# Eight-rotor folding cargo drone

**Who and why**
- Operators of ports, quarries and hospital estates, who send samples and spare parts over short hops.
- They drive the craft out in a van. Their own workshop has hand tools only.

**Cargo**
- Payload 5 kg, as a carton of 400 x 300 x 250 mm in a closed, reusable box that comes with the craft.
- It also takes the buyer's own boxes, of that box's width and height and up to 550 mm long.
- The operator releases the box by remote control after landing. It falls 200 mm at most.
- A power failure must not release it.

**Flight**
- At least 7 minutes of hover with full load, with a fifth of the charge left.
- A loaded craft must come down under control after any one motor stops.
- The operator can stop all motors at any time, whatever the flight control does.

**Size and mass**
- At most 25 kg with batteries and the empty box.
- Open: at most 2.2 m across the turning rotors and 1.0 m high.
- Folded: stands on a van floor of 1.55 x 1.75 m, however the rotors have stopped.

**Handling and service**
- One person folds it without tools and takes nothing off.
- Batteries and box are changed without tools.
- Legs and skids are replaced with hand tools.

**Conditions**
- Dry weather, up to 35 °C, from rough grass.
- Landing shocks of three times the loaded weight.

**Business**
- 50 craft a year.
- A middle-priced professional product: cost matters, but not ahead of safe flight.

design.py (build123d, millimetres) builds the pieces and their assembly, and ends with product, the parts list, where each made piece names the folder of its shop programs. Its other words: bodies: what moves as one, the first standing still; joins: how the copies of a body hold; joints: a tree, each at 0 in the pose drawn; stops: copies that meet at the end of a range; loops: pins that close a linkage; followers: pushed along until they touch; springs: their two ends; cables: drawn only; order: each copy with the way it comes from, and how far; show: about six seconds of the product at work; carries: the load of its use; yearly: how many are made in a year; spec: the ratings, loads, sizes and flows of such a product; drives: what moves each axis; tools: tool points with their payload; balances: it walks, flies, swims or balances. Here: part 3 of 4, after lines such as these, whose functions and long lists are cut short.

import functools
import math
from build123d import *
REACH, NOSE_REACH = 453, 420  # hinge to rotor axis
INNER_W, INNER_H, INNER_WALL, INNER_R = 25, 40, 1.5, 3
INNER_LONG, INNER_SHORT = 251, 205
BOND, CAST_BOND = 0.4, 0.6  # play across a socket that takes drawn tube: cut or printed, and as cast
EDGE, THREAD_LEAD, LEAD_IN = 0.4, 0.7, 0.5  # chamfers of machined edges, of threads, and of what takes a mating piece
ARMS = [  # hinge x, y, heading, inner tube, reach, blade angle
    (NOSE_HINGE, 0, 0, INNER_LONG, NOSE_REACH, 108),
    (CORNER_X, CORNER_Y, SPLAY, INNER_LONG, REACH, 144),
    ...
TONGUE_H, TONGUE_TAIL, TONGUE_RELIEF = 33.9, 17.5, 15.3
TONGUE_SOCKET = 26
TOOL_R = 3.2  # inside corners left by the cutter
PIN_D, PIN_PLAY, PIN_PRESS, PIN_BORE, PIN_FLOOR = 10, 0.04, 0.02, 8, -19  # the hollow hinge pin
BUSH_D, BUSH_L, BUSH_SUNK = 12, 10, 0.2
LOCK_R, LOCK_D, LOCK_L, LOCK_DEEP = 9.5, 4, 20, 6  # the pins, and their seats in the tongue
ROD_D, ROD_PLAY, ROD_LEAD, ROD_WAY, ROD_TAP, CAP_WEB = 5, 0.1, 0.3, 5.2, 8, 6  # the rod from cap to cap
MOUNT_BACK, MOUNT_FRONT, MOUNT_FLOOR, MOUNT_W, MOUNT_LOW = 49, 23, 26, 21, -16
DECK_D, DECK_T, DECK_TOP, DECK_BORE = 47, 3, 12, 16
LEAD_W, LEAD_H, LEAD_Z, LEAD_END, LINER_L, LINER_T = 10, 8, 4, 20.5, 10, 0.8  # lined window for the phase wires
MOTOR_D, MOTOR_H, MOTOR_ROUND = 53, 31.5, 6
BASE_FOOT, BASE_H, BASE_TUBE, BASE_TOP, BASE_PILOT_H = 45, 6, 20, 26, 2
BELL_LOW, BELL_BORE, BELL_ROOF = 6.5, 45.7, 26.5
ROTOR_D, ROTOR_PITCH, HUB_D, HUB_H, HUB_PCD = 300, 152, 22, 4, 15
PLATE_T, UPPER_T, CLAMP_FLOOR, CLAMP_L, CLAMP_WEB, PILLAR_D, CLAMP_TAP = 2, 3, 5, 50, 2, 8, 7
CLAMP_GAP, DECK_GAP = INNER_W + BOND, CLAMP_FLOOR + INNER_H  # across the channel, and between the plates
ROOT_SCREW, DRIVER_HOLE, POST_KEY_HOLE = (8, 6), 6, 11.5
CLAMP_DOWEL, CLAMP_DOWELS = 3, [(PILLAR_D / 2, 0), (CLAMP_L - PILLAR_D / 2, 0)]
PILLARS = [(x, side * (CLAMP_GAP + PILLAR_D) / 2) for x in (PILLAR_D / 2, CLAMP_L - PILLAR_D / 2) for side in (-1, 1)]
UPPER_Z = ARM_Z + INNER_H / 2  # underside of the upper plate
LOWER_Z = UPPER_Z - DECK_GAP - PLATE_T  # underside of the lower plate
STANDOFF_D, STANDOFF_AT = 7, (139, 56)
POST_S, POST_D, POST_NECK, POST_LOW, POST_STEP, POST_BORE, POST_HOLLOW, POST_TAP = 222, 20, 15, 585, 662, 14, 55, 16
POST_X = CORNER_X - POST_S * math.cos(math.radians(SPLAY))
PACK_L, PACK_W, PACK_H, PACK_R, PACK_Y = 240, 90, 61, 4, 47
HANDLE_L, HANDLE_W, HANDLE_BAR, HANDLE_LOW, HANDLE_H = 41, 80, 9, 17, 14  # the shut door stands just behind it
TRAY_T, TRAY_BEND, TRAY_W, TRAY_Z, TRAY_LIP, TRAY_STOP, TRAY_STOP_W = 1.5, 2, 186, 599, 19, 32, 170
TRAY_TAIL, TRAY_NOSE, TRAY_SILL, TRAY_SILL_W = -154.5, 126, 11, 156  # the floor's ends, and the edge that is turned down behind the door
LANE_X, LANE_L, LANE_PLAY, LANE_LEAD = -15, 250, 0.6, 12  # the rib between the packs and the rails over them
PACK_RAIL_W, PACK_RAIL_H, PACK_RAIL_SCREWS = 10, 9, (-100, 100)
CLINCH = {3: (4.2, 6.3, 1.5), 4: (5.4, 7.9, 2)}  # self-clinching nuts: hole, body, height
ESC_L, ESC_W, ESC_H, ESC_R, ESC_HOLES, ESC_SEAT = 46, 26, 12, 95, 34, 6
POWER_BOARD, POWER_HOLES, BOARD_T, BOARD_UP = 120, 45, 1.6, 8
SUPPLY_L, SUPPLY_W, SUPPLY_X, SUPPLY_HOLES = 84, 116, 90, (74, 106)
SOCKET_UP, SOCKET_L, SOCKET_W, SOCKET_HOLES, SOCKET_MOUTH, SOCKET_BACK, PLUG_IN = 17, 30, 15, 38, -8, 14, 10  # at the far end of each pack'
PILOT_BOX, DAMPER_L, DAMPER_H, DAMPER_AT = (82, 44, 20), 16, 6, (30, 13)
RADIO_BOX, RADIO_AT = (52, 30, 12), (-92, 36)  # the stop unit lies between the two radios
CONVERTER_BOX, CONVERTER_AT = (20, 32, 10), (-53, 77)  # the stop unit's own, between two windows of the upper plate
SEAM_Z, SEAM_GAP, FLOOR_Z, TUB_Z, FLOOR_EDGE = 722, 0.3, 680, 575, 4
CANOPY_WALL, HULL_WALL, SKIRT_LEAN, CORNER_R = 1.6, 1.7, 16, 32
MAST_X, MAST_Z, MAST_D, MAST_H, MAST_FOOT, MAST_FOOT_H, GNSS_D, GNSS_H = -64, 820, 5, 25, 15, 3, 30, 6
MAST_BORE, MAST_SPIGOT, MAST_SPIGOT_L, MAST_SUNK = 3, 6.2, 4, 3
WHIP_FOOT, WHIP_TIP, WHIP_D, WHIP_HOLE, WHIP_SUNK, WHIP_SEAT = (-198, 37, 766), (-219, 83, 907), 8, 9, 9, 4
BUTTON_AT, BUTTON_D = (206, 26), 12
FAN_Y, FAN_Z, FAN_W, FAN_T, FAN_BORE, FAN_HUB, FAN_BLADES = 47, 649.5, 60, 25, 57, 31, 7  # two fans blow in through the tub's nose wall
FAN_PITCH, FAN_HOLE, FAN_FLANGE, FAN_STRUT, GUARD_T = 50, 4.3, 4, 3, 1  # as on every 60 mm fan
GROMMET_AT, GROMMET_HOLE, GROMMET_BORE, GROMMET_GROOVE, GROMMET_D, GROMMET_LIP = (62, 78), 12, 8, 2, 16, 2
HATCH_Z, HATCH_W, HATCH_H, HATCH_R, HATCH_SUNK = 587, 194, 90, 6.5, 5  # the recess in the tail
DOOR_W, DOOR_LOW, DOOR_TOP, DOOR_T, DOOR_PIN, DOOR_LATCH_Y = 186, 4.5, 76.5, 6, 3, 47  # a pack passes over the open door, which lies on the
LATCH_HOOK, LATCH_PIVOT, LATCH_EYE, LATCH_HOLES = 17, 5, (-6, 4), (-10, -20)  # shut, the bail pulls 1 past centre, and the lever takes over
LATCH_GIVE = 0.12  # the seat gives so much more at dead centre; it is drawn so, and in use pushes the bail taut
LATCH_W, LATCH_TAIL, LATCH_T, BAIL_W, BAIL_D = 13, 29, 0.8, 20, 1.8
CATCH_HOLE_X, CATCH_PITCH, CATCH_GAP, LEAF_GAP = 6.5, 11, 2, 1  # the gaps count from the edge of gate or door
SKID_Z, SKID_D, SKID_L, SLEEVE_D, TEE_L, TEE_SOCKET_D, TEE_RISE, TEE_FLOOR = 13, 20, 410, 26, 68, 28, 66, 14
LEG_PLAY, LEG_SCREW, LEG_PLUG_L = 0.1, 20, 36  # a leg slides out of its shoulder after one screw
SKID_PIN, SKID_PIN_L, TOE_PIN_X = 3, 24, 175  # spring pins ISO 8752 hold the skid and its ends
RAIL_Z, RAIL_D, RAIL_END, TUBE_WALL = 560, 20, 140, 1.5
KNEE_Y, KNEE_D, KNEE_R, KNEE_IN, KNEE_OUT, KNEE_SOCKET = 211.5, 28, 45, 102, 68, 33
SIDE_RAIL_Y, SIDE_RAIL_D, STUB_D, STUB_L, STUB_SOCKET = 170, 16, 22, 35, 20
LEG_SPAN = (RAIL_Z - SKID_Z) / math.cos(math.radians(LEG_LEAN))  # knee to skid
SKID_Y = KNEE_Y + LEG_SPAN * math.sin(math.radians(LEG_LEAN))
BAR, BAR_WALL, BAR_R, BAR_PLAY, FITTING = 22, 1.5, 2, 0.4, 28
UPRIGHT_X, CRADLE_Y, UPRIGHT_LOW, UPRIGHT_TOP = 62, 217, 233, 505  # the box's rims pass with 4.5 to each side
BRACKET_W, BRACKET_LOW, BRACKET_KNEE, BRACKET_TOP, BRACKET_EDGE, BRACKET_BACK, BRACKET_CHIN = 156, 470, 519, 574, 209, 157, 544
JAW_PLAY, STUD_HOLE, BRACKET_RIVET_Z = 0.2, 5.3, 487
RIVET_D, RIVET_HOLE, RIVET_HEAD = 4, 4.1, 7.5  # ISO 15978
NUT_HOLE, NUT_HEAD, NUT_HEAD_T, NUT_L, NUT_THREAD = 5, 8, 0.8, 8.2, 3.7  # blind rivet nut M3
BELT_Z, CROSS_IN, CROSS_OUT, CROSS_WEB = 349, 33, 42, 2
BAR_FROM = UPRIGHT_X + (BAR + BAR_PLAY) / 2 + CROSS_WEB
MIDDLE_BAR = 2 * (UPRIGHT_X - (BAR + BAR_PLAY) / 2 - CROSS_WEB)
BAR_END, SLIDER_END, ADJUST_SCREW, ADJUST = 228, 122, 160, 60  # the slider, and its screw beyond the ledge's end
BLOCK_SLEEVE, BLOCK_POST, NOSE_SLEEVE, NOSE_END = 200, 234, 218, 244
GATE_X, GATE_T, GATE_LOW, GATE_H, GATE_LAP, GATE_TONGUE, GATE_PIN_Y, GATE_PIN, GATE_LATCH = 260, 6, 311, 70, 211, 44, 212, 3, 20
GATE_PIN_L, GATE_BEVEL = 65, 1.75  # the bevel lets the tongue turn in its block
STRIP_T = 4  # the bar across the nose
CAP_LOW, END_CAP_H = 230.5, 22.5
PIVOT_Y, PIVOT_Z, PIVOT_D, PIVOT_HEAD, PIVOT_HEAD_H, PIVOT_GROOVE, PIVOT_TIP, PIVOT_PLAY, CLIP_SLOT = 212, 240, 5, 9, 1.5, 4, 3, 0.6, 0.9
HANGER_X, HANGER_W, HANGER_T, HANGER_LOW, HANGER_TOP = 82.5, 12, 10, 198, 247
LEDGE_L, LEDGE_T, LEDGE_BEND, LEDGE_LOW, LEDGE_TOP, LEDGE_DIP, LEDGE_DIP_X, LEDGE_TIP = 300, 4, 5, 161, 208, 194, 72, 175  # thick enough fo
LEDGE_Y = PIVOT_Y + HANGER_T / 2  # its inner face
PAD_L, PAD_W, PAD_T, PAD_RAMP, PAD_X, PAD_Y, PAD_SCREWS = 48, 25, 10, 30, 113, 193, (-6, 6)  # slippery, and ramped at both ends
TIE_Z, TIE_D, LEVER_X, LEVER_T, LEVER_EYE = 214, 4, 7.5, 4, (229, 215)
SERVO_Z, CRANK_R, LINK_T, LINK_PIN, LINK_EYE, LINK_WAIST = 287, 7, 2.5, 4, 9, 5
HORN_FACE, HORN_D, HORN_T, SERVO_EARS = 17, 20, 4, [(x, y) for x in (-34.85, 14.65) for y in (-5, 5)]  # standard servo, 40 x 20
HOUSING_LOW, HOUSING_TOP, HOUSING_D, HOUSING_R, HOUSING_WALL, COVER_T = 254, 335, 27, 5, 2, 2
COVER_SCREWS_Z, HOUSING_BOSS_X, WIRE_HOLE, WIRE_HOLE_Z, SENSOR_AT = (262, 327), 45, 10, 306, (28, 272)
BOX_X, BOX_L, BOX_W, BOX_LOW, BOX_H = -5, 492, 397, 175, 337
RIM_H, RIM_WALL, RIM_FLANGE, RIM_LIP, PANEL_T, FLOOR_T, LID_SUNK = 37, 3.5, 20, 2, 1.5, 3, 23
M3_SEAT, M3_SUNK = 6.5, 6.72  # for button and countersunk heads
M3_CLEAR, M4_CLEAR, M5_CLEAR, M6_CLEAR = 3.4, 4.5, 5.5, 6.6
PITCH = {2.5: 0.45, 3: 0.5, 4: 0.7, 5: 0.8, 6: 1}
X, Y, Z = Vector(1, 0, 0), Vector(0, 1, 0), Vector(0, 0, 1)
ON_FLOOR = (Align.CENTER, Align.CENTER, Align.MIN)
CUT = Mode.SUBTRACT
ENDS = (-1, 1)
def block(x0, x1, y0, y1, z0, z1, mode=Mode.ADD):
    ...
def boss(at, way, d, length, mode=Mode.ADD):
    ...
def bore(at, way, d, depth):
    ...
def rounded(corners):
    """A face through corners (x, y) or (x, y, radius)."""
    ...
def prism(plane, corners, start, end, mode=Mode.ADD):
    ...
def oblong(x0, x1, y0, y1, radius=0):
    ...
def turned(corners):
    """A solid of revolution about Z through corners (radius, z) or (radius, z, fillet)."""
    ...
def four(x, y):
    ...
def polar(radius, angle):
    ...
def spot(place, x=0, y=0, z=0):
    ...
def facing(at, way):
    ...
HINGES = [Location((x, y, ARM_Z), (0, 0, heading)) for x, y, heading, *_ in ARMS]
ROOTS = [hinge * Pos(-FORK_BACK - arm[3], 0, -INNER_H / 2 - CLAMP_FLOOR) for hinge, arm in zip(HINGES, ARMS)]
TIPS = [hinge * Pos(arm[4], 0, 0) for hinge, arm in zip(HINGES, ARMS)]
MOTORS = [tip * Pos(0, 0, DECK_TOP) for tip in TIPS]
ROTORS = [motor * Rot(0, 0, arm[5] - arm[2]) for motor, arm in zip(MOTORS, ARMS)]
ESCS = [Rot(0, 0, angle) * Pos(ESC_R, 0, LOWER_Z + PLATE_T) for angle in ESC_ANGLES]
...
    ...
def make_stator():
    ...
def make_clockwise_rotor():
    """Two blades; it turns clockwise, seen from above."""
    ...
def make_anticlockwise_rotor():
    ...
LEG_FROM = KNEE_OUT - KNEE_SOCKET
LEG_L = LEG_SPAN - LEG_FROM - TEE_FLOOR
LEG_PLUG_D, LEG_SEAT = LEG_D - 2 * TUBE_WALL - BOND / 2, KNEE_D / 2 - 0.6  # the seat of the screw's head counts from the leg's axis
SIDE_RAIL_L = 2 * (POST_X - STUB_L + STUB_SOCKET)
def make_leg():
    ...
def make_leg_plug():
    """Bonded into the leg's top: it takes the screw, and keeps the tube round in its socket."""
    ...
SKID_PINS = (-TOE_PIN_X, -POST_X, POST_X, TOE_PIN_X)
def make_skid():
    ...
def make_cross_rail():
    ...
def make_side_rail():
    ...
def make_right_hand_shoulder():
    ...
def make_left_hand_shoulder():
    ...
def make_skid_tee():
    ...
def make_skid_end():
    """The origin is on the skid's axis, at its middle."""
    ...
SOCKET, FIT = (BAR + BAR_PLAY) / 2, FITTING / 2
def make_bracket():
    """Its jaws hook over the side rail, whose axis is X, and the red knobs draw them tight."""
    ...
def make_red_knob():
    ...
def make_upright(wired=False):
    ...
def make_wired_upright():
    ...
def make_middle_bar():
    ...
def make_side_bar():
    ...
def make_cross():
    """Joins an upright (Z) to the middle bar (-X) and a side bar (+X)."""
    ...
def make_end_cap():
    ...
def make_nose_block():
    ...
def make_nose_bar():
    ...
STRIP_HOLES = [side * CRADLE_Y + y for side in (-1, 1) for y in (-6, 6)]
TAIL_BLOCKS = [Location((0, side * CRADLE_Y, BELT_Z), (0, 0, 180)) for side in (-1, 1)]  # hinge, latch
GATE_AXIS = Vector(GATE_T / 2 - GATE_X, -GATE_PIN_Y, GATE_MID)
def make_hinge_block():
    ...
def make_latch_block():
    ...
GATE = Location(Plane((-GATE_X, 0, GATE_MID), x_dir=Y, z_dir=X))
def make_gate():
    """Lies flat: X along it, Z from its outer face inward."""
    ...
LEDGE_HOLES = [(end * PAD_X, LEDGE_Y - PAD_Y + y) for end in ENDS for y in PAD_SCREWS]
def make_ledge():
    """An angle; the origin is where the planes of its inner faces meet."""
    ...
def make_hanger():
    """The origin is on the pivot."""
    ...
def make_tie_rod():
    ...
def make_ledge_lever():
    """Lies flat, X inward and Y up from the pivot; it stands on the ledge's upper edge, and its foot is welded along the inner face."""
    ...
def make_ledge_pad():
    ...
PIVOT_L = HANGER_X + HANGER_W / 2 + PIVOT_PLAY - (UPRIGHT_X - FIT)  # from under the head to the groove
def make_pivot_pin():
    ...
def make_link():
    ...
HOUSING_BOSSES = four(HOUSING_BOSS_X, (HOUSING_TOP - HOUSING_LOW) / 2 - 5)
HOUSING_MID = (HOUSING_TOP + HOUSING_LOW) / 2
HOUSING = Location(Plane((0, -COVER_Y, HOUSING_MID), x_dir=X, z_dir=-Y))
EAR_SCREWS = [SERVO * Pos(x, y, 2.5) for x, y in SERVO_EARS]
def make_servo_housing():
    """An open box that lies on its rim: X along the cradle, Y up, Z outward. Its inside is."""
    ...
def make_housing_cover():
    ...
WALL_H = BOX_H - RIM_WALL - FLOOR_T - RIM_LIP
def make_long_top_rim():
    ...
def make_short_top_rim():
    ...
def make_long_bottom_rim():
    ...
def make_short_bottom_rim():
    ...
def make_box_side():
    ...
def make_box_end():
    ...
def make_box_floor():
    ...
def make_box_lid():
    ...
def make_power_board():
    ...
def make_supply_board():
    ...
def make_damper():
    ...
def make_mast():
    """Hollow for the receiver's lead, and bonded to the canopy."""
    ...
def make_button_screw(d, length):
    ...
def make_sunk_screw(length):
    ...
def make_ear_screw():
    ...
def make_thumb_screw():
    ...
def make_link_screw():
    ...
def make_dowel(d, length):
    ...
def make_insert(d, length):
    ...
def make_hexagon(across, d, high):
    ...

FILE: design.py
@functools.cache
def make_clinch_nut(d):
    hole, body, high = CLINCH[d]
    with BuildPart() as nut:
        turned([(d / 2, -0.9), (hole / 2, -0.9), (hole / 2, 0), (body / 2, 0), (body / 2, high), (d / 2, high)])
    return nut.part


def make_blind_rivet():
    """Countersunk, as set through a fitting and the tube's wall."""
    r, back, bore_r = RIVET_D / 2, BAR / 2 - BAR_WALL - FIT, 0.3 * RIVET_D
    sink = (RIVET_HEAD / 2 - r) * math.tan(math.radians(30))
    with BuildPart() as rivet:
        turned([(0, -1), (bore_r, -1), (bore_r, 0), (RIVET_HEAD / 2, 0), (r, -sink), (r, back), (1.45 * r, back), (1.45 * r, back - 0.4 * RIVET_D), (r, back - RIVET_D), (0, back - RIVET_D)])
    return rivet.part


def make_rivet_nut():
    r, neck = NUT_HOLE / 2 - 0.05, 1.85
    with BuildPart() as nut:
        turned([(1.5, -NUT_L), (r - EDGE, -NUT_L), (r, EDGE - NUT_L), (r, 0), (NUT_HEAD / 2, 0), (NUT_HEAD / 2, NUT_HEAD_T), (neck, NUT_HEAD_T), (neck, NUT_THREAD - NUT_L), (1.5, NUT_THREAD - NUT_L)])
    return nut.part


def make_bush():
    with BuildPart() as bush:
        boss((0, 0, 0), -Z, BUSH_D, BUSH_L)
        Hole(PIN_D / 2 + 0.01)
        chamfer(bush.edges().filter_by(GeomType.CIRCLE), 0.3)
    return bush.part


def make_spring_pin():
    with BuildPart() as pin:
        Cylinder(SKID_PIN / 2, SKID_PIN_L)
        chamfer(pin.edges().filter_by(GeomType.CIRCLE), 0.3)
        Hole(0.3 * SKID_PIN)
        block(-0.2, 0.2, 0, SKID_PIN, -SKID_PIN_L, SKID_PIN_L, CUT)
    return pin.part


def make_lead_liner():
    """A piece of round sleeving, as it lies in the mount's window."""
    inside = oblong(LINER_T - LEAD_W / 2, LEAD_W / 2 - LINER_T, LEAD_Z - LEAD_H / 2 + LINER_T, LEAD_Z + LEAD_H / 2 - LINER_T, TOOL_R - LINER_T)
    with BuildPart() as liner:
        prism(Plane.YZ, LEAD_WINDOW, -LINER_L, 0)
        prism(Plane.YZ, inside, -LINER_L, 0, CUT)
    return liner.part


def make_e_clip():
    with BuildPart() as clip:
        with BuildSketch():
            Circle(4.5)
            Circle(PIVOT_GROOVE / 2, mode=CUT)
            Rectangle(5, 0.8 * PIVOT_GROOVE, align=(Align.MIN, Align.CENTER), mode=CUT)
        extrude(amount=0.7)
    return clip.part


def make_latch_base():
    wide = LATCH_W - 2 * LATCH_T - 0.3
    with BuildPart() as base:
        prism(Plane.XZ, [(4 - LATCH_TAIL, 0), (2.7, 0), (2.7, LATCH_PIVOT + 2.7, 2.6), (-2.7, LATCH_PIVOT + 2.7, 2.6), (-2.7, LATCH_T), (4 - LATCH_TAIL, LATCH_T)], -wide / 2, wide / 2)
        block(-3, 3, LATCH_T - wide / 2, wide / 2 - LATCH_T, LATCH_T, 10, CUT)
        boss((0, -LATCH_W / 2 - 0.7, LATCH_PIVOT), Y, 2, LATCH_W + 1.4)
        for side in (-1, 1):
            boss((0, side * (LATCH_W / 2 + 0.1), LATCH_PIVOT), side * Y, 3.2, 0.6)
        for x in LATCH_HOLES:  # tapped collars, for screws from behind
            boss((x, 0, 0), Z, 5, 4)
            bore((x, 0, 0), Z, 3, 4)
    return base.part


def make_latch_lever():
    top = LATCH_PIVOT + 3.8
    with BuildPart() as lever:
        prism(Plane.XZ, [(-LATCH_TAIL, 1.5, 1), (3.8, 1.2, 3.7), (3.8, top, 3.7), (-LATCH_TAIL, top, 2)], -LATCH_W / 2, LATCH_W / 2)
        block(LATCH_T - LATCH_TAIL, 5, LATCH_T - LATCH_W / 2, LATCH_W / 2 - LATCH_T, 0, top - LATCH_T, CUT)
        block(-1, 5, LATCH_T - LATCH_W / 2, LATCH_W / 2 - LATCH_T, 0, top, CUT)
        bore((0, -LATCH_W, LATCH_PIVOT), Y, 2.1, 2 * LATCH_W)
        bore((LATCH_EYE[0], -LATCH_W, LATCH_EYE[1]), Y, BAIL_D + 0.1, 2 * LATCH_W)
    return lever.part


def make_latch_bail():
    (x, z), y, end = LATCH_EYE, (BAIL_W - BAIL_D) / 2, LATCH_HOOK + BAIL_D / 2 + LATCH_GIVE
    with BuildPart() as bail:
        with BuildLine():
            path = FilletPolyline((x - 1, -y, z), (end, -y, z), (end, y, z), (x - 1, y, z), radius=2)
        with BuildSketch(Plane((x - 1, -y, z), x_dir=Y, z_dir=X)):
            Circle(BAIL_D / 2)
        sweep(path=path)
        for side in (-1, 1):
            boss((x, side * y, z), -side * Y, BAIL_D - 0.1, y - LATCH_W / 2 + LATCH_T)
    return bail.part


def make_catch():
    with BuildPart() as catch:
        prism(Plane.XY, oblong(0, 9.5, -BAIL_W / 2, BAIL_W / 2, 1.2), 0, LATCH_T)
        prism(Plane.XZ, [(0.5, 0), (-LATCH_T, 0), (-LATCH_T, 7, 1.5), (1.4, 7), (1.4, 7 - LATCH_T), (0, 7 - LATCH_T, 0.7), (0, LATCH_T), (0.5, LATCH_T)], -BAIL_W / 4, BAIL_W / 4)
        for side in (-1, 1):
            bore((CATCH_HOLE_X, side * CATCH_PITCH / 2, 0), Z, 2.7, LATCH_T)
    return catch.part


def make_servo_case():
    with BuildPart() as case:
        prism(Plane.XY, oblong(-30.3, 10.1, -10, 10, 1), -26.7, 10)
        prism(Plane.XY, oblong(-37.35, 17.15, -10, 10, 1.6), 0, 2.5)
        boss((0, 0, 10), Z, 13, 1.6)
        bore((0, 0, 11.6), -Z, 6, 6)
        for x, y in SERVO_EARS:
            bore((x, y, 0), Z, 4.4, 2.5)
    return case.part


def make_servo_horn():
    """The output shaft with its round metal horn: four M3 on a 14 circle."""
    with BuildPart() as horn:
        turned([(0, 5.7), (2.95, 5.7), (2.95, 11.7), (4.5, 11.7), (4.5, HORN_FACE - HORN_T), (HORN_D / 2, HORN_FACE - HORN_T), (HORN_D / 2, HORN_FACE), (0, HORN_FACE)])
        for angle in range(0, 360, 90):
            bore((*polar(CRANK_R, angle), HORN_FACE), -Z, 3, HORN_T)
    return horn.part


def case(long, wide, high, radius=2):
    with BuildPart() as shell:
        prism(Plane.XY, oblong(-long / 2, long / 2, -wide / 2, wide / 2, radius), 0, high)
    return shell.part


def make_speed_controller():
    with BuildPart() as esc:
        add(case(ESC_L, ESC_W, ESC_H))
        for y in range(-9, 10, 3):
            block(-ESC_L / 2, ESC_L / 2, y - 0.8, y + 0.8, ESC_H - 3, ESC_H, CUT)
        for side in (-1, 1):
            bore((side * ESC_HOLES / 2, 0, 0), Z, M3_CLEAR, ESC_SEAT)
            bore((side * ESC_HOLES / 2, 0, ESC_SEAT), Z, M3_SEAT, ESC_H)
    return esc.part


PLUG_BODY = oblong(-SOCKET_L / 2, SOCKET_L / 2, -SOCKET_W / 2, SOCKET_W / 2, 3)


def make_pack():
    """A hard case with a handle at its tail; its plug is let into its nose."""
    tail, half = -PACK_L / 2, HANDLE_W / 2
    with BuildPart() as pack:
        Box(PACK_L, PACK_W, PACK_H, align=ON_FLOOR)
        fillet(pack.edges(), PACK_R)
        prism(Plane.XY, [(tail, -half), (tail, half), (tail - HANDLE_L, half, HANDLE_BAR), (tail - HANDLE_L, -half, HANDLE_BAR)], HANDLE_LOW, HANDLE_LOW + HANDLE_H)
        prism(Plane.XY, oblong(tail - HANDLE_L + HANDLE_BAR, tail - 2, HANDLE_BAR - half, half - HANDLE_BAR, PACK_R), 0, PACK_H, CUT)
        prism(Plane((PACK_L / 2, 0, SOCKET_UP), x_dir=Y, z_dir=X), PLUG_BODY, -PLUG_IN, 0, CUT)
    return pack.part


def plug_nose(wall):
    """D-shaped, so that it mates one way only."""
    x, y = SOCKET_L / 2 - wall, SOCKET_W / 2 - wall
    return [(-x, -y, 3.5 - wall), (x, -y, 3.5 - wall), (x, y, 9 - wall), (-x, y, 9 - wall)]


def make_battery_socket():
    """Its flange lies inside the tray's stop, at z = 0."""
    with BuildPart() as socket:
        prism(Plane.XY, oblong(-SOCKET_HOLES / 2 - 4, SOCKET_HOLES / 2 + 4, -9, 9, 3), -4, 0)
        prism(Plane.XY, PLUG_BODY, SOCKET_MOUTH, SOCKET_BACK)
        prism(Plane.XY, plug_nose(1.5), SOCKET_MOUTH, SOCKET_MOUTH + PLUG_IN, CUT)
        for end in (-1, 1):
            bore((end * SOCKET_HOLES / 2, 0, 0), -Z, 3, 4)
    return socket.part


def make_battery_plug():
    with BuildPart() as plug:
        prism(Plane.XY, plug_nose(1.8), SOCKET_MOUTH, SOCKET_MOUTH + PLUG_IN)
        chamfer(plug.edges().group_by(Axis.Z)[-1], 1.5)
        prism(Plane.XY, PLUG_BODY, SOCKET_MOUTH - PLUG_IN, SOCKET_MOUTH)
    return plug.part


FAN_PLAN = oblong(-FAN_W / 2, FAN_W / 2, -FAN_W / 2, FAN_W / 2, 4)


def make_fan_frame():
    """Its inlet is at z = 0, and it blows toward -Z."""
    with BuildPart() as frame:
        for z in (-FAN_T, -FAN_FLANGE):
            prism(Plane.XY, FAN_PLAN, z, z + FAN_FLANGE)
        boss((0, 0, 0), -Z, FAN_W - 0.4, FAN_T)
        Hole(FAN_BORE / 2)
        with Locations(*FAN_CORNERS):
            Hole(FAN_HOLE / 2)
        with BuildSketch(Plane.XY.offset(-FAN_T)):
            Circle(FAN_HUB / 2)
            with PolarLocations((FAN_HUB + FAN_BORE) / 4, 3, 180):
                Rectangle((FAN_BORE - FAN_HUB) / 2 + 1, FAN_FLANGE)
        extrude(amount=FAN_STRUT)
    return frame.part


def make_fan_rotor():
    low, top, tip = FAN_STRUT + 0.4 - FAN_T, -0.5, FAN_BORE - 1.6
    with BuildPart() as rotor:
        with Locations((0, 0, (low + top) / 2)):
            with PolarLocations((FAN_HUB + tip) / 4 - 1, FAN_BLADES):
                Box((tip - FAN_HUB) / 2 + 2, 1, top - low, rotation=(35, 0, 0))  # flat blades
        boss((0, 0, low), Z, FAN_HUB, top - low)
        boss((0, 0, low), Z, tip, top - low, Mode.INTERSECT)
    return rotor.part


def make_fan_guard():
    with BuildPart() as guard:
        with BuildSketch():
            add(rounded(FAN_PLAN))
            for ring in range(3):
                Circle(FAN_BORE / 2 - 6 * ring, mode=CUT)
                Circle(FAN_BORE / 2 - 6 * ring - 5)
            Rectangle(FAN_W, 1.5)
            Rectangle(1.5, FAN_W)
            with Locations(*FAN_CORNERS):
                Circle(M5_CLEAR / 2, mode=CUT)
        extrude(amount=GUARD_T)
    return guard.part


def make_fan_screw():
    socket = RegularPolygon(1.25, 6, major_radius=False)
    with BuildPart() as screw:  # 5 x 10
        turned([(0, -10), (1.9, -10), (2.5, -8.5), (2.5, 0), (4, 0), (4, 1.2), (2.8, 2.4), (0, 2.4)])
        extrude(Pos(0, 0, 2.4) * socket, amount=-1.8, mode=CUT)
    return screw.part


def make_autopilot():
    with BuildPart() as pilot:
        add(case(*PILOT_BOX, 4))
        with Locations((0, 0, PILOT_BOX[2])):
            Box(38, 38, 12, align=ON_FLOOR)  # the heated, sprung inertial unit
    return pilot.part


def make_radio():
    return case(*RADIO_BOX)


def make_stop_converter():
    return case(*CONVERTER_BOX)


def make_box_sensor():
    return case(14, 12, 5, 1)


def make_gnss():
    with BuildPart() as disc:
        turned([(0, 0), (GNSS_D / 2, 0, 1.5), (GNSS_D / 2, GNSS_H, 4), (0, GNSS_H)])
        bore((0, 0, 0), Z, MAST_D + BOND / 2, MAST_SUNK)
    return disc.part


def make_whip():
    length = math.dist(WHIP_FOOT, WHIP_TIP) + WHIP_SUNK
    with BuildPart() as whip:
        turned([(0, -WHIP_SEAT - 5), (3, -WHIP_SEAT - 5), (3, 0), (WHIP_D / 2, 0), (WHIP_D / 2, length, 3), (0, length)])
    return whip.part


def make_arming_button():
    with BuildPart() as button:
        turned([(0, -3), (4, -3), (4, -2), (7, -2), (7, 0), (BUTTON_D / 2, 0), (BUTTON_D / 2, 12), (0, 12)])
    return button.part


def make_grommet():
    with BuildPart() as grommet:
        with Locations((0, 0, GROMMET_LIP / 2), (0, 0, -GROMMET_GROOVE - GROMMET_LIP / 2)):
            Cylinder(GROMMET_D / 2, GROMMET_LIP)
        fillet(grommet.edges(), 0.4 * GROMMET_LIP)
        boss((0, 0, 0), -Z, GROMMET_HOLE, GROMMET_GROOVE)
        Hole(GROMMET_BORE / 2)
        fillet([edge for edge in grommet.edges().filter_by(GeomType.CIRCLE) if math.isclose(edge.radius, GROMMET_BORE / 2)], 0.2 * GROMMET_LIP)
    return grommet.part


# ---- Where the copies stand
def hanging(x, y, z):
    return Location((x, y, z), (180, 0, 0))


def along_x(x, y, z):
    return Location(Plane((x, y, z), x_dir=Y, z_dir=X))


OVER = hanging(0, 0, 0)
LONG_ARMS = [index for index, arm in enumerate(ARMS) if arm[3] == INNER_LONG]
SHORT_ARMS = [index for index, arm in enumerate(ARMS) if arm[3] == INNER_SHORT]
LOWER_TOP, UPPER_TOP = LOWER_Z + PLATE_T, UPPER_Z + UPPER_T

BOARD_POSTS = [Pos(x, y, LOWER_TOP) for x, y in POWER_POSTS] + [Pos(x, y, UPPER_TOP) for x, y in SUPPLY_POSTS]
SPACER_SCREWS = [hanging(x, y, LOWER_Z) for x, y in POWER_POSTS] + [hanging(x, y, UPPER_Z) for x, y in SUPPLY_POSTS]
LANES = [Pos(0, side * PACK_Y, TRAY_Z) for side in (1, -1)]
SOCKETS = [lane * along_x(TRAY_NOSE + TRAY_BEND, 0, SOCKET_UP) for lane in LANES]  # both the same way round
PACK_RAILS = [Pos(LANE_X, 0, TRAY_Z + PACK_RAIL_Z) * side * Pos(0, -TRAY_W / 2, 0) for side in SIDES]
RAIL_INSERTS = [rail * facing((x, 0, 0), -Y) for rail in PACK_RAILS for x in PACK_RAIL_SCREWS]
KNEES = [side * Pos(end * POST_X, -KNEE_Y, RAIL_Z) for side in SIDES for end in ENDS]
LEGS = [knee * Location(Plane(LEG_WAY * LEG_FROM, x_dir=LEG_INWARD, z_dir=LEG_WAY)) for knee in KNEES]
UPRIGHTS = [side * Pos(end * UPRIGHT_X, -CRADLE_Y, 0) for side in SIDES for end in ENDS]
COVER_NUTS = [place * facing((0, BAR / 2, z), Y) for place in UPRIGHTS for z in COVER_SCREWS_Z]
KNOBS = [side * Pos(end * UPRIGHT_X, -SIDE_RAIL_Y, 0) for side in SIDES for end in ENDS]
PIVOTS = [side * Location(Plane((end * (HANGER_X + HANGER_W / 2 + PIVOT_PLAY), -PIVOT_Y, PIVOT_Z), x_dir=Z, z_dir=end * X)) for side in SIDES for end in ENDS]
CORNERS = TAIL_BLOCKS + [Pos(0, side * CRADLE_Y, BELT_Z) for side in ENDS]
NOSE_BAR = along_x(NOSE_END, 0, BELT_Z)
LINK_PINS = [side * LINK * Pos(x, 0, 0) for side in SIDES for x in (0, LINK_L)]
CATCH_SCREWS = [catch * Pos(CATCH_HOLE_X, side * CATCH_PITCH / 2, 0) for catch in CATCHES for side in ENDS]
DOOR_AXIS = HATCH * Pos(HATCH_SUNK + DOOR_T / 2, 0, DOOR_LOW + 0.4 + DOOR_T / 2)
BOX_SIDES = [Location((BOX_X, 0, BOX_LOW), (0, 0, turn)) * Pos(0, -BOX_W / 2, 0) for turn in (0, 180)]
BOX_ENDS = [Location((BOX_X, 0, BOX_LOW), (0, 0, turn)) * Pos(0, -BOX_L / 2, 0) for turn in (90, 270)]
BOX_WALL = Location(Plane((0, RIM_WALL + PANEL_T, RIM_WALL + FLOOR_T + WALL_H / 2), x_dir=X, z_dir=-Y))
BUTTON = Pos(*BUTTON_AT, FLOOR_Z)
GROMMETS = [hanging(side * GROMMET_AT[0], -side * GROMMET_AT[1], TUB_Z + (HULL_WALL - GROMMET_GROOVE) / 2) for side in (1, -1)] + [hanging(x, y, LOWER_Z) for x, y in SERVO_WAYS]

if __name__ == "__main__":
    m3x5, m3x6, m3x8, m3x10 = (make_button_screw(3, length) for length in (5, 6, 8, 10))
    m3_insert, m4x6, m4x8, sunk_m3x12 = make_insert(3, 5.7), make_button_screw(4, 6), make_button_screw(4, 8), make_sunk_screw(12)
    root_clamp, standoff, pack, esc = make_root_clamp(), make_standoff(), make_pack(), make_speed_controller()
    long_tube, short_tube, outer_tube = make_long_inner_tube(), make_short_inner_tube(), make_outer_tube()
    fork, tongue, hinge_pin, red_cap, bush, mount = make_fork(), make_tongue(), make_hinge_pin(), make_red_cap(), make_bush(), make_motor_mount()
    lock_cap, lock_pin, lock_rod, lock_spring = make_lock_cap(), make_dowel(LOCK_D, LOCK_L), make_lock_rod(), make_lock_spring()
    base, bell, stator, clamp_dowel = make_motor_base(), make_motor_bell(), make_stator(), make_dowel(CLAMP_DOWEL, 6)
    liner, anticlockwise, clockwise = make_lead_liner(), make_anticlockwise_rotor(), make_clockwise_rotor()
    bracket, cross, end_cap, side_bar, ledge = make_bracket(), make_cross(), make_end_cap(), make_side_bar(), make_ledge()
    housing, cover, tee, skid_end = make_servo_housing(), make_housing_cover(), make_skid_tee(), make_skid_end()
    assembly = Compound(children=[
        Pos(0, 0, LOWER_Z) * make_lower_plate(),  # Lower plate-1
        Pos(0, 0, UPPER_Z) * make_upper_plate(),  # Upper plate-1
        *[root * root_clamp for root in ROOTS],  # Root clamp
        *[root * Pos(x, y, -PLATE_T) * clamp_dowel for root in ROOTS for x, y in CLAMP_DOWELS],  # Clamp dowel
        *[Pos(x, y, LOWER_TOP) * standoff for x, y in four(*STANDOFF_AT)],  # Standoff
        *[root * hanging(x, y, -PLATE_T) * m3x8 for root in ROOTS for x, y in PILLARS],  # Lower clamp screw
        *[root * Pos(x, y, DECK_GAP + UPPER_T) * m3x8 for root in ROOTS for x, y in PILLARS],  # Upper clamp screw
        *[hanging(x, y, LOWER_Z) * m3x8 for x, y in four(*STANDOFF_AT)],  # Lower standoff screw
        *[Pos(x, y, UPPER_TOP) * m3x8 for x, y in four(*STANDOFF_AT)],  # Upper standoff screw
        Pos(0, 0, TRAY_Z) * make_battery_tray(),  # Battery tray-1
        *[hanging(x, y, LOWER_Z - TRAY_T) * make_clinch_nut(4) for x, y in TRAY_SCREWS],  # Tray nut
        *[Pos(x, y, LOWER_TOP) * m4x6 for x, y in TRAY_SCREWS],  # Tray screw
        Pos(LANE_X, 0, TRAY_Z) * make_pack_rib(),  # Pack rib-1
        *[place * make_pack_rail() for place in PACK_RAILS],  # Pack rail
        *[place * m3_insert for place in RAIL_INSERTS],  # Rail insert
        *[place * Pos(0, 0, TRAY_T) * m3x6 for place in RAIL_INSERTS],  # Rail screw
        *[lane * pack for lane in LANES],  # Battery
        *[place * make_battery_socket() for place in SOCKETS],  # Battery socket
        *[place * make_battery_plug() for place in SOCKETS],  # Battery plug
        *[place * Pos(end * SOCKET_HOLES / 2, 0, TRAY_T) * m3x6 for place in SOCKETS for end in ENDS],  # Socket screw
        *[place * esc for place in ESCS],  # Speed controller
        *[place * hanging(0, 0, -PLATE_T) * make_clinch_nut(3) for place in ESC_SCREWS],  # Controller nut
        *[place * Pos(0, 0, ESC_SEAT) * m3x10 for place in ESC_SCREWS],  # Controller screw
        *[place * make_hexagon(5.5, 3, BOARD_UP) for place in BOARD_POSTS],  # Board spacer
        *[place * m3x6 for place in SPACER_SCREWS],  # Spacer screw
        *[place * Pos(0, 0, BOARD_UP + BOARD_T) * m3x5 for place in BOARD_POSTS],  # Board screw
        Pos(0, 0, LOWER_TOP + BOARD_UP) * make_power_board(),  # Power board-1
        Pos(SUPPLY_X, 0, UPPER_TOP + BOARD_UP) * make_supply_board(),  # Supply board-1
        *[Pos(x, y, UPPER_TOP) * make_damper() for x, y in four(*DAMPER_AT)],  # Damper
        Pos(0, 0, UPPER_TOP + DAMPER_H) * make_autopilot(),  # Autopilot-1
        Pos(*RADIO_AT, UPPER_TOP) * make_radio(),  # Control receiver-1
        Pos(RADIO_AT[0], -RADIO_AT[1], UPPER_TOP) * make_radio(),  # Telemetry radio-1
        Pos(RADIO_AT[0], 0, UPPER_TOP) * make_radio(),  # Stop unit-1
        Pos(*CONVERTER_AT, UPPER_TOP) * make_stop_converter(),  # Stop converter-1

        Pos() * make_lower_hull(),  # Lower hull-1
        Pos() * make_canopy(),  # Canopy-1
        *[place * make_canopy_stay() for place in STAY_PLACES],  # Canopy stay
        *[place * hanging(0, 0, FLOOR_Z + HULL_WALL - SEAM_Z) * m3_insert for place in STAY_PLACES],  # Stay insert
        *[place * hanging(0, 0, FLOOR_Z - SEAM_Z) * m3x8 for place in STAY_PLACES],  # Canopy screw
        Pos() * make_antenna_seat(),  # Antenna seat-1
        *[place * make_whip() for place in WHIPS],  # Antenna
        *[place * hanging(0, 0, -WHIP_SEAT) * make_hexagon(10, 6, 3.2) for place in WHIPS],  # Antenna nut
        Pos(MAST_X, 0, MAST_Z) * make_mast(),  # Mast-1
        Pos(MAST_X, 0, MAST_Z + MAST_H) * make_gnss(),  # GNSS receiver-1
        BUTTON * make_arming_button(),  # Arming button-1
        BUTTON * Pos(0, 0, HULL_WALL) * make_hexagon(14, BUTTON_D, 2.5),  # Button nut-1
        *[place * make_grommet() for place in GROMMETS],  # Grommet
        *[fan * Pos(0, 0, -HULL_WALL) * make_fan_frame() for fan in FANS],  # Fan frame
        *[fan * Pos(0, 0, -HULL_WALL) * make_fan_rotor() for fan in FANS],  # Fan rotor
        *[fan * make_fan_guard() for fan in FANS],  # Fan guard
        *[place * Pos(0, 0, GUARD_T) * make_fan_screw() for place in FAN_SCREWS],  # Fan screw
        HATCH * make_door_frame(),  # Door frame-1
        HATCH * make_battery_door(),  # Battery door-1
        *[DOOR_AXIS * facing((0, side * (HATCH_W - BOND) / 2, 0), -side * Y) * make_dowel(DOOR_PIN, 12) for side in ENDS],  # Door pin
        *[place * make_latch_base() for place in LATCHES],  # Latch base
        *[place * make_latch_lever() for place in LATCHES],  # Latch lever
        *[place * make_latch_bail() for place in LATCHES],  # Latch bail
        *[place * make_catch() for place in CATCHES],  # Latch catch
        *[place * make_latch_seat() for place in SEATS],  # Latch seat
        *[place * hanging(x, 0, -GATE_T) * make_sunk_screw(10) for place in LATCHES[:2] for x in LATCH_HOLES],  # Gate latch screw
        *[place * hanging(x, 0, -DOOR_T) * make_sunk_screw(10) for place in LATCHES[2:] for x in LATCH_HOLES],  # Door latch screw
        *[place * make_insert(2.5, 4) for place in CATCH_SCREWS],  # Catch insert
        *[place * Pos(0, 0, LATCH_T) * make_button_screw(2.5, 5) for place in CATCH_SCREWS],  # Catch screw

        *[ROOTS[index] * Pos(0, 0, CLAMP_FLOOR + INNER_H / 2) * long_tube for index in LONG_ARMS],  # Long inner tube
        *[ROOTS[index] * Pos(0, 0, CLAMP_FLOOR + INNER_H / 2) * short_tube for index in SHORT_ARMS],  # Short inner tube
        *[root * Pos(*ROOT_SCREW, CLAMP_FLOOR + INNER_WALL) * m3x6 for root in ROOTS],  # Root screw
        *[hinge * fork for hinge in HINGES],  # Fork
        *[hinge * tongue for hinge in HINGES],  # Tongue
        *[hinge * turn * Pos(0, 0, TONGUE_H / 2 - BUSH_SUNK) * bush for hinge in HINGES for turn in (Pos(), OVER)],  # Hinge bush
        *[hinge * hinge_pin for hinge in HINGES],  # Hinge pin
        *[hinge * red_cap for hinge in HINGES],  # Red cap
        *[hinge * Pos(0, 0, CAP_TOP) * sunk_m3x12 for hinge in HINGES],  # Red cap screw
        *[hinge * lock_cap for hinge in HINGES],  # Lock cap
        *[hinge * hanging(0, 0, LOCK_CAP_LOW) * sunk_m3x12 for hinge in HINGES],  # Lock cap screw
        *[hinge * Pos(x, y, LOCK_CAP_LOW) * lock_pin for hinge in HINGES for x, y in LOCK_PINS],  # Lock pin
        *[hinge * Pos(0, 0, LOCK_CAP_LOW + CAP_WEB) * lock_rod for hinge in HINGES],  # Lock rod
        *[hinge * Pos(0, 0, PIN_FLOOR) * lock_spring for hinge in HINGES],  # Lock spring
        HINGES[0] * Pos(TONGUE_SOCKET, 0, 0) * make_nose_outer_tube(),  # Nose outer tube-1
        *[hinge * Pos(TONGUE_SOCKET, 0, 0) * outer_tube for hinge in HINGES[1:]],  # Outer tube
        *[tip * mount for tip in TIPS],  # Motor mount
        *[hinge * hanging(FORK_KEEPER, 0, -INNER_H / 2) * m4x6 for hinge in HINGES],  # Fork screw
        *[hinge * hanging(TONGUE_KEEPER, 0, MOUNT_LOW) * m4x8 for hinge in HINGES],  # Tongue screw
        *[tip * hanging(MOUNT_KEEPER, 0, MOUNT_LOW) * m4x8 for tip in TIPS],  # Mount screw
        *[tip * Pos(0.5 - MOUNT_FRONT, 0, 0) * liner for tip in TIPS],  # Lead liner
        *[motor * base for motor in MOTORS],  # Motor base
        *[motor * hanging(x, y, -DECK_T) * m4x8 for motor in MOTORS for x, y in MOTOR_SCREWS],  # Motor screw
        *[motor * stator for motor in MOTORS],  # Stator
        *[rotor * bell for rotor in ROTORS],  # Motor bell
        *[rotor * anticlockwise for rotor in ROTORS[::2]],  # Anticlockwise rotor
        *[rotor * clockwise for rotor in ROTORS[1::2]],  # Clockwise rotor
        *[rotor * Pos(x, y, MOTOR_H + HUB_H) * m3x8 for rotor in ROTORS for x, y in ROTOR_SCREWS],  # Rotor screw

        *[Pos(x, y, POST_LOW) * make_post() for x, y in POSTS],  # Post
        *[Pos(x, y, POST_STEP) * make_post_collar() for x, y in POSTS],  # Post collar
        *[Pos(x, y, FLOOR_Z + HULL_WALL) * make_post_washer() for x, y in POSTS],  # Post washer
        *[Pos(x, y, LOWER_Z - SPACER_H) * make_post_spacer() for x, y in POSTS],  # Post spacer
        *[Pos(x, y, LOWER_TOP) * make_button_screw(6, 16) for x, y in POSTS],  # Post screw
        *[side * Pos(-POST_X, 0, RAIL_Z) * make_right_hand_shoulder() for side in SIDES],  # Right hand shoulder
        *[side * Pos(POST_X, 0, RAIL_Z) * make_left_hand_shoulder() for side in SIDES],  # Left hand shoulder
        *[facing((end * POST_X, -RAIL_END, RAIL_Z), Y) * make_cross_rail() for end in ENDS],  # Cross rail
        *[side * along_x(-SIDE_RAIL_L / 2, -SIDE_RAIL_Y, RAIL_Z) * make_side_rail() for side in SIDES],  # Side rail
        *[place * make_leg() for place in LEGS],  # Leg
        *[place * make_leg_plug() for place in LEGS],  # Leg plug
        *[place * facing((LEG_SEAT, 0, LEG_SCREW), X) * make_button_screw(4, 12) for place in LEGS],  # Leg screw
        *[knee * Location(Plane(LEG_WAY * LEG_SPAN, x_dir=X, z_dir=-LEG_WAY)) * tee for knee in KNEES],  # Skid tee
        *[side * along_x(-SKID_L / 2, -SKID_Y, SKID_Z) * make_skid() for side in SIDES],  # Skid
        *[side * Pos(0, -SKID_Y, SKID_Z) * turn * skid_end for side in SIDES for turn in SIDES[::-1]],  # Skid end
        *[side * facing((x, -SKID_Y, SKID_Z), Y) * make_spring_pin() for side in SIDES for x in SKID_PINS],  # Skid pin

        *[side * Pos(0, -SIDE_RAIL_Y, RAIL_Z) * bracket for side in SIDES],  # Bracket
        *[place * Pos(0, 0, BRACKET_TOP) * make_red_knob() for place in KNOBS],  # Red knob
        *[place * hanging(0, 0, BRACKET_CHIN) * make_insert(5, 5.8) for place in KNOBS],  # Knob insert
        *[place * Pos(0, 0, UPRIGHT_LOW) * make_upright() for place in UPRIGHTS[::2]],  # Upright
        *[place * Pos(0, 0, UPRIGHT_LOW) * make_wired_upright() for place in UPRIGHTS[1::2]],  # Wired upright
        *[place * facing((0, FIT, BRACKET_RIVET_Z), Y) * make_blind_rivet() for place in UPRIGHTS],  # Bracket rivet
        *[place * Pos(0, 0, BELT_Z) * Rot(0, turn, 0) * cross for place, turn in zip(UPRIGHTS, (180, 0, 180, 0))],  # Cross
        *[place * facing((0, FIT, BELT_Z), Y) * make_blind_rivet() for place in UPRIGHTS],  # Cross rivet
        *[side * along_x(-MIDDLE_BAR / 2, -CRADLE_Y, BELT_Z) * make_middle_bar() for side in SIDES],  # Middle bar
        *[corner * along_x(BAR_FROM, 0, 0) * side_bar for corner in CORNERS],  # Side bar
        *[place * Pos(0, 0, CAP_LOW) * end_cap for place in UPRIGHTS],  # End cap
        CORNERS[0] * make_hinge_block(),  # Hinge block-1
        CORNERS[1] * make_latch_block(),  # Latch block-1
        *[corner * make_nose_block() for corner in CORNERS[2:]],  # Nose block
        *[corner * hanging(ADJUST_SCREW, 0, BAR_WALL - BAR / 2) * make_insert(4, 8.1) for corner in CORNERS],  # Slider insert
        *[corner * hanging(ADJUST_SCREW, 0, -BAR / 2) * make_thumb_screw() for corner in CORNERS],  # Slider screw
        NOSE_BAR * make_nose_bar(),  # Nose bar-1
        *[NOSE_BAR * Pos(x, 0, 0) * m3_insert for x in STRIP_HOLES],  # Nose insert
        *[NOSE_BAR * Pos(x, 0, STRIP_T) * m3x10 for x in STRIP_HOLES],  # Nose screw
        GATE * make_gate(),  # Gate-1
        Pos(GATE_AXIS.X, GATE_AXIS.Y, GATE_LOW) * make_dowel(GATE_PIN, GATE_PIN_L),  # Gate pin-1
        *[side * Pos(0, -LEDGE_Y, LEDGE_LOW + LEDGE_T) * ledge for side in SIDES],  # Ledge
        *[side * Pos(end * HANGER_X, -PIVOT_Y, PIVOT_Z) * make_hanger() for side in SIDES for end in ENDS],  # Hanger
        *[side * along_x(-HANGER_X - HANGER_W / 2, -PIVOT_Y, TIE_Z) * make_tie_rod() for side in SIDES],  # Tie rod
        *[side * along_x(LEVER_X, -PIVOT_Y, PIVOT_Z) * make_ledge_lever() for side in SIDES],  # Ledge lever
        *[side * Pos(end * PAD_X, -PAD_Y, BOX_LOW - PAD_T / 2) * make_ledge_pad() for side in SIDES for end in ENDS],  # Ledge pad
        *[side * hanging(x, y - LEDGE_Y, LEDGE_LOW) * m3x10 for side in SIDES for x, y in LEDGE_HOLES],  # Pad screw
        *[place * make_pivot_pin() for place in PIVOTS],  # Pivot pin
        *[place * hanging(0, 0, -PIVOT_L) * make_e_clip() for place in PIVOTS],  # Pivot clip
        *[side * HOUSING * housing for side in SIDES],  # Servo housing
        *[side * HOUSING * cover for side in SIDES],  # Housing cover
        *[side * HOUSING * hanging(x, y, 0) * m3_insert for side in SIDES for x, y in HOUSING_BOSSES],  # Housing insert
        *[side * HOUSING * hanging(x, y, -COVER_T) * make_sunk_screw(8) for side in SIDES for x, y in HOUSING_BOSSES],  # Housing screw
        *[place * make_rivet_nut() for place in COVER_NUTS],  # Cover nut
        *[place * Pos(0, 0, NUT_HEAD_T + COVER_T) * make_sunk_screw(12) for place in COVER_NUTS],  # Cover screw
        *[side * HOUSING * Pos(SENSOR_AT[0], SENSOR_AT[1] - HOUSING_MID, 0) * make_box_sensor() for side in SIDES],  # Box sensor
        *[side * SERVO * make_servo_case() for side in SIDES],  # Servo
        *[side * CRANK * make_servo_horn() for side in SIDES],  # Servo horn
        *[side * place * make_ear_screw() for side in SIDES for place in EAR_SCREWS],  # Servo screw
        *[place * Pos(0, 0, 0.15) * make_link() for place in LINK_PINS[::2]],  # Link
        *[place * make_link_screw() for place in LINK_PINS],  # Link screw

        Pos(BOX_X, 0, BOX_LOW + RIM_WALL) * make_box_floor(),  # Box floor-1
        *[place * make_long_bottom_rim() for place in BOX_SIDES],  # Long bottom rim
        *[place * make_short_bottom_rim() for place in BOX_ENDS],  # Short bottom rim
        *[place * BOX_WALL * make_box_side() for place in BOX_SIDES],  # Box side
        *[place * BOX_WALL * make_box_end() for place in BOX_ENDS],  # Box end
        *[place * Pos(0, 0, BOX_H) * make_long_top_rim() for place in BOX_SIDES],  # Long top rim
        *[place * Pos(0, 0, BOX_H) * make_short_top_rim() for place in BOX_ENDS],  # Short top rim
        Pos(BOX_X, 0, BOX_LOW + BOX_H - LID_SUNK - PANEL_T) * make_box_lid(),  # Box lid-1
    ])


# ---- Pieces
AL, AL_SHEET, AL_HARD, AL_TUBE = "aluminium 6061-T6", "aluminium 5052-H32", "aluminium 7075-T6", "aluminium 6063-T6"
BLACK, RED, NYLON = "#141414 anodised aluminium", "#d8241e anodised aluminium", "#202020 plastic"
DARK_BLUE, RIM_BLUE, POWDER_COAT = "#1a4a98 plastic", "#303c52 plastic", "#181818 paint"
MADE = {
    (AL_HARD, BLACK): ["Upper plate", "Fork", "Tongue"],
    (AL, BLACK): ["Lower plate", "Root clamp", "Motor mount", "Post", "Post spacer", "Leg plug"],
    (AL, POWDER_COAT): ["Hanger", "Tie rod"],
    (AL, RED): ["Red cap", "Lock cap", "Red knob", "Standoff"],
    (AL, "#c4c4c4 anodised aluminium"): ["Mast"],
    (AL_TUBE, BLACK): ["Upright", "Wired upright", "Middle bar", "Side bar"],
    (AL_SHEET, BLACK): ["Battery tray", "Housing cover", "Nose bar"],
    (AL_SHEET, POWDER_COAT): ["Ledge", "Ledge lever"],
    ("aluminium A356", POWDER_COAT): ["Right hand shoulder", "Left hand shoulder"],
    ("stainless steel 303", "stainless steel"): ["Lock rod", "Pivot pin"],
    ("stainless steel 420", "stainless steel"): ["Hinge pin"],
    ("stainless steel 304", "stainless steel"): ["Link", "Lock spring"],
    ("ABS", "#4a90f0 plastic"): ["Canopy"],
    ("ABS", DARK_BLUE): ["Lower hull"],
    ("PA12", DARK_BLUE): ["Door frame", "Battery door", "Post collar"],
    ("PA12", NYLON): ["Canopy stay", "Antenna seat", "Pack rib", "Pack rail", "Skid tee", "Skid end", "Bracket", "Cross", "End cap", "Hinge block", "Latch block", "Nose block", "Servo housing"],
    ("acetal (POM)", NYLON): ["Gate", "Ledge pad"],
    ("rubber EPDM", "black rubber"): ["Post washer", "Latch seat"],
    ("foam", "dark grey foam"): ["Damper"],
    ("PP", RIM_BLUE): ["Long top rim", "Short top rim", "Long bottom rim", "Short bottom rim"],
    ("PP", "#505050 plastic"): ["Box side", "Box end", "Box floor"],
    ("PP", "#7d7670 plastic"): ["Box lid"],
    ("FR4", "green"): ["Power board", "Supply board"],
}
STANDARD = {  # machine screws and red knobs have a patch of thread locker, which isn't drawn
    "ISO7380 M2.5x5": ["Catch screw"],
    "ISO7380 M3x5": ["Board screw"],
    "ISO7380 M3x6": ["Socket screw", "Spacer screw", "Root screw", "Rail screw"],
    "ISO7380 M3x8": ["Lower clamp screw", "Upper clamp screw", "Lower standoff screw", "Upper standoff screw", "Canopy screw", "Rotor screw"],
    "ISO7380 M3x10": ["Controller screw", "Nose screw", "Pad screw"],
    "ISO7380 M4x6": ["Tray screw", "Fork screw"],
    "ISO7380 M4x8": ["Motor screw", "Tongue screw", "Mount screw"],
    "ISO7380 M4x12": ["Leg screw"],
    "ISO7380 M6x16": ["Post screw"],
    "ISO10642 M3x8": ["Housing screw"],
    "ISO10642 M3x10": ["Gate latch screw", "Door latch screw"],
    "ISO10642 M3x12": ["Cover screw", "Red cap screw", "Lock cap screw"],
    "TAPPING 3.5x9.5": ["Servo screw"],
    "ISO4035 M6x0.75": ["Antenna nut"],
    "CLINCH M3": ["Controller nut"],
    "CLINCH M4": ["Tray nut"],
    "INSERT M2.5x4": ["Catch insert"],
    "INSERT M3x5.7": ["Stay insert", "Nose insert", "Housing insert", "Rail insert"],
    "INSERT M4x8.1": ["Slider insert"],
    "INSERT M5x5.8": ["Knob insert"],
    "ISO2338 3x6": ["Clamp dowel"],
    "ISO2338 3x12": ["Door pin"],
    "ISO2338 3x65": ["Gate pin"],
    "DIN6799 4": ["Pivot clip"],
}


def thread(male, d, start, end, pitch=None):
    return {"male": male, "d": d, "pitch": pitch or PITCH[d], "from": list(start), "to": list(end)}


def unit(name, material, finish, grams, *threads, **more):
    return {"bought": name, "material": material, "finish": finish, "grams": grams, **({"threads": list(threads)} if threads else {}), **more}


def carbon_tube(section, length, grams):
    return unit(f"woven carbon tube {section}, {length:.0f} long", "carbon laminate", "#222020 plastic", grams)


MOTOR_KIT = "balanced outrunner motor 4515, 12 slots, 14 poles, 400 rpm/V, 50 V 55 A"
PACK_KIT = "lithium polymer pack 22.2 V 22 Ah 25 C in a hard case, with fuse, protection, thermistor and keyed anti-spark plug"
FAN_KIT = "axial fan 60 x 60 x 25, 48 V 6 W, 65 m3/h"
SERVO_KIT = "digital servo with round metal horn, 7.4 V 2.3 A, 3.2 N m"
LATCH_KIT = "toggle latch 40 x 15 with tapped base, wire bail, black steel, 200 N"
pieces = {name: {"folder": name.lower().replace(" ", "_"), "material": material, "finish": finish} for (material, finish), names in MADE.items() for name in names}

pieces |= {name: {"bought": size, **({"finish": "blackened steel"} if name.endswith("screw") else {})} for size, names in STANDARD.items() for name in names}
pieces |= {
    "Long inner tube": carbon_tube("25 x 40 x 1.5", INNER_LONG, 70),
    "Short inner tube": carbon_tube("25 x 40 x 1.5", INNER_SHORT, 57),
    "Outer tube": carbon_tube("15 x 20 x 2", outer_length(REACH), 72),
    "Nose outer tube": carbon_tube("15 x 20 x 2", outer_length(NOSE_REACH), 66),
    "Leg": carbon_tube("22 x 1.5", LEG_L, 78),
    "Skid": carbon_tube("20 x 1.5", SKID_L, 55),
    "Cross rail": carbon_tube("20 x 1.5", 2 * RAIL_END, 38),
    "Side rail": carbon_tube("16 x 1.5", SIDE_RAIL_L, 21),
    "Motor base": unit(MOTOR_KIT, "aluminium", BLACK, 44, *[thread(False, 4, (x, y, 0), (x, y, BASE_H)) for x, y in MOTOR_SCREWS]),
    "Stator": unit(MOTOR_KIT, "electrical steel", "copper", 125),
    "Motor bell": unit(MOTOR_KIT, "aluminium", BLACK, 90, *[thread(False, 3, (x, y, MOTOR_H), (x, y, BELL_ROOF)) for x, y in ROTOR_SCREWS]),
    "Anticlockwise rotor": unit("carbon propeller 11.8 x 6, 16000 rpm, anticlockwise", "carbon laminate", NYLON, 22),
    "Clockwise rotor": unit("carbon propeller 11.8 x 6, 16000 rpm, clockwise", "carbon laminate", NYLON, 22),
    "Hinge bush": unit("plain bush 10 x 12 x 10, plastic", "bearing polymer", "dark grey plastic", 0.5),
    "Lock pin": unit("hardened dowel pin 4 m6 x 20, steel, ISO 8734", "hardened steel, 60 HRC", "ground steel", 1.97),
    "Skid pin": unit("slotted spring pin ISO 8752 3 x 24, heavy duty, 6.32 kN", "spring steel", "blackened steel", 0.8, flexible=True),
    "Fan frame": unit(FAN_KIT, "PBT-GF30", "black plastic", 38),
    "Fan rotor": unit(FAN_KIT, "PBT-GF30", "black plastic", 26),
    "Fan guard": unit("finger guard for a 60 mm fan, steel", "steel", "blackened steel", 11),
    "Fan screw": unit("thread-forming fan screw 5 x 10", "steel", "blackened steel", 1.8, thread(True, 5, (0, 0, 0), (0, 0, -10), -1.6)),
    "Lead liner": unit("silicone sleeving 8 x 0.8, 10 long", "silicone", "black rubber", 0.3),
    "Speed controller": unit("brushless speed controller 60 A, 6 to 14 cells, finned case", "aluminium", "black plastic", 38),
    "Battery": unit(PACK_KIT, "lithium polymer", "dark grey plastic", 2560),
    "Battery socket": unit("keyed two-pole panel socket, 10 mm contacts, 200 A, 400 A peak", "PA6", "yellow plastic", 22, *[thread(False, 3, (x, 0, 0), (x, 0, -4)) for x in (-SOCKET_HOLES / 2, SOCKET_HOLES / 2)]),
    "Battery plug": unit(PACK_KIT, "PA6", "yellow plastic", 18),
    "Board spacer": unit("brass board spacer, M3 through, 8 long", "brass", "brass", 1.41, thread(False, 3, (0, 0, 0), (0, 0, 4)), thread(False, 3, (0, 0, 8), (0, 0, 4))),
    "Autopilot": unit("autopilot with three inertial units, 5 V 3 W", "aluminium", "orange plastic", 75),
    "Control receiver": unit("control receiver 2.4 GHz, 5 V 0.5 W", "ABS", "black plastic", 16),
    "Telemetry radio": unit("telemetry radio 433 MHz, 5 V 2 W", "ABS", "black plastic", 22),
    "Stop unit": unit("flight termination unit, eight motor channels, with its own receiver, two supply inputs and back-up capacitor, 5 V 0.5 W", "ABS", "black plastic", 20),
    "Stop converter": unit("potted converter with leads, 18 to 75 V in, 5 V 1 A out", "ABS", "black plastic", 14),
    "GNSS receiver": unit("GNSS receiver with compass, 5 V 0.3 W", "ABS", "#c4c4c4 plastic", 9),
    "Antenna": unit("whip antenna with bulkhead stud M6 x 0.75", "ABS", "#c4c4c4 plastic", 14, thread(True, 6, (0, 0, -WHIP_SEAT - 5), (0, 0, 0), 0.75)),
    "Arming button": unit("sealed latching push button 12 mm, 24 V 0.5 A", "PA6", "black plastic", 4, thread(True, BUTTON_D, (0, 0, 0), (0, 0, 10), 0.75)),
    "Button nut": unit("panel nut M12 x 0.75", "brass", "nickel", 1.2, thread(False, BUTTON_D, (0, 0, 0), (0, 0, 2.5), 0.75)),
    "Grommet": unit("rubber grommet for a 12 mm hole, 12 x 8, 2 mm panel", "rubber", "black rubber", 0.95, flexible=True),
    "Cover nut": unit("blind rivet nut M3, flat head, sheet 0.5-2, steel", "zinc steel", "zinc steel", 0.9, thread(False, 3, (0, 0, NUT_THREAD - NUT_L), (0, 0, -NUT_L))),  # drawn before it is set
    **{name: unit("blind rivet 4 x 8, countersunk, aluminium, grip 3 to 5", "aluminium", "black anodised aluminium", 0.6, set=True) for name in ("Bracket rivet", "Cross rivet")},
    "Box sensor": unit("infrared proximity sensor, 5 to 12 V 0.1 W", "ABS", "black plastic", 1.5),
    "Servo": unit(SERVO_KIT, "pa6, glass-filled", "black plastic", 63.8),
    "Servo horn": unit(SERVO_KIT, "aluminium", "aluminium", 4, thread(False, 3, (CRANK_R, 0, HORN_FACE), (CRANK_R, 0, HORN_FACE - 4))),
    "Link screw": unit("low-head shoulder screw 4 x 2.8, M3, hardened", "hardened steel", "blackened steel", 1, thread(True, 3, (0, 0, 0), (0, 0, -4))),
    "Slider screw": unit("knurled thumb screw M4 x 10, high head, 16 across", "steel", "blackened steel", 8.8, thread(True, 4, (0, 0, 0), (0, 0, -10))),
    "Latch base": unit(LATCH_KIT, "steel", "blackened steel", 2.4, *[thread(False, 3, (x, 0, 0), (x, 0, 4)) for x in LATCH_HOLES]),
    "Latch lever": unit(LATCH_KIT, "steel", "blackened steel", 2.5),
    "Latch bail": unit(LATCH_KIT, "spring steel", "blackened steel", 1.4),
    "Latch catch": unit("catch plate for toggle latch 40, black steel", "steel", "blackened steel", 1.2),
}
pieces["Red cap screw"]["finish"] = "stainless steel"
pieces["Box lid"]["flexible"] = True  # it bows to pass the rim's bead


def every(name, count):
    return [f"{name}-{number + 1}" for number in range(count)]


def own(index, *names, each=1):
    """The copies that belong to one arm, side or latch."""
    return [f"{name}-{index * each + number + 1}" for name in names for number in range(each)]


def listed(vector):
    return [round(value, 4) for value in vector]


def way(place, x=0, y=0, z=0):
    return listed(spot(place, x, y, z) - place.position)


def hinge_joint(name, on, moves, place, axis=Z, **more):
    return {"name": name, "type": "hinge", "on": on, "moves": moves, "at": listed(place.position), "axis": way(place, *axis), **more}


def slide_joint(name, on, moves, place, axis, travel, back=0, **more):
    return hinge_joint(name, on, moves, place, axis, range=[-back, travel], **more) | {"type": "slide"}


def put(copies, source=None, travel=None):
    copies = [copies] if isinstance(copies, str) else copies
    return {"put": copies, "from": listed(source), "travel": travel} if travel else {"put": copies}


def lead(copies, *moves):
    return {"put": copies, "path": [listed(move) for move in moves]}


def group(name, *steps):
    return {"group": name, "steps": list(steps)}


bodies, joins, joints, stops, loops, followers, springs, drives = {"frame": []}, [], [], [], [], [], [], []


def join(kind, firsts, seconds):
    """Pairs the copies off; the shorter list is shared out evenly."""
    firsts, seconds = ([names] if isinstance(names, str) else names for names in (firsts, seconds))
    count = max(len(firsts), len(seconds))
    joins.extend([firsts[n * len(firsts) // count], seconds[n * len(seconds) // count], kind] for n in range(count))


# ---- Arms and rotors
ARM_COUNT = len(ARMS)
INNER_TUBES = [f"Long inner tube-{LONG_ARMS.index(n) + 1}" if n in LONG_ARMS else f"Short inner tube-{SHORT_ARMS.index(n) + 1}" for n in range(ARM_COUNT)]
OUTER_TUBES = ["Nose outer tube-1", *every("Outer tube", ARM_COUNT - 1)]
PROPELLERS = [f"{'Clockwise' if n % 2 else 'Anticlockwise'} rotor-{n // 2 + 1}" for n in range(ARM_COUNT)]
NEXT_FOLD = 60  # the neighbour makes room first
arm_steps = []
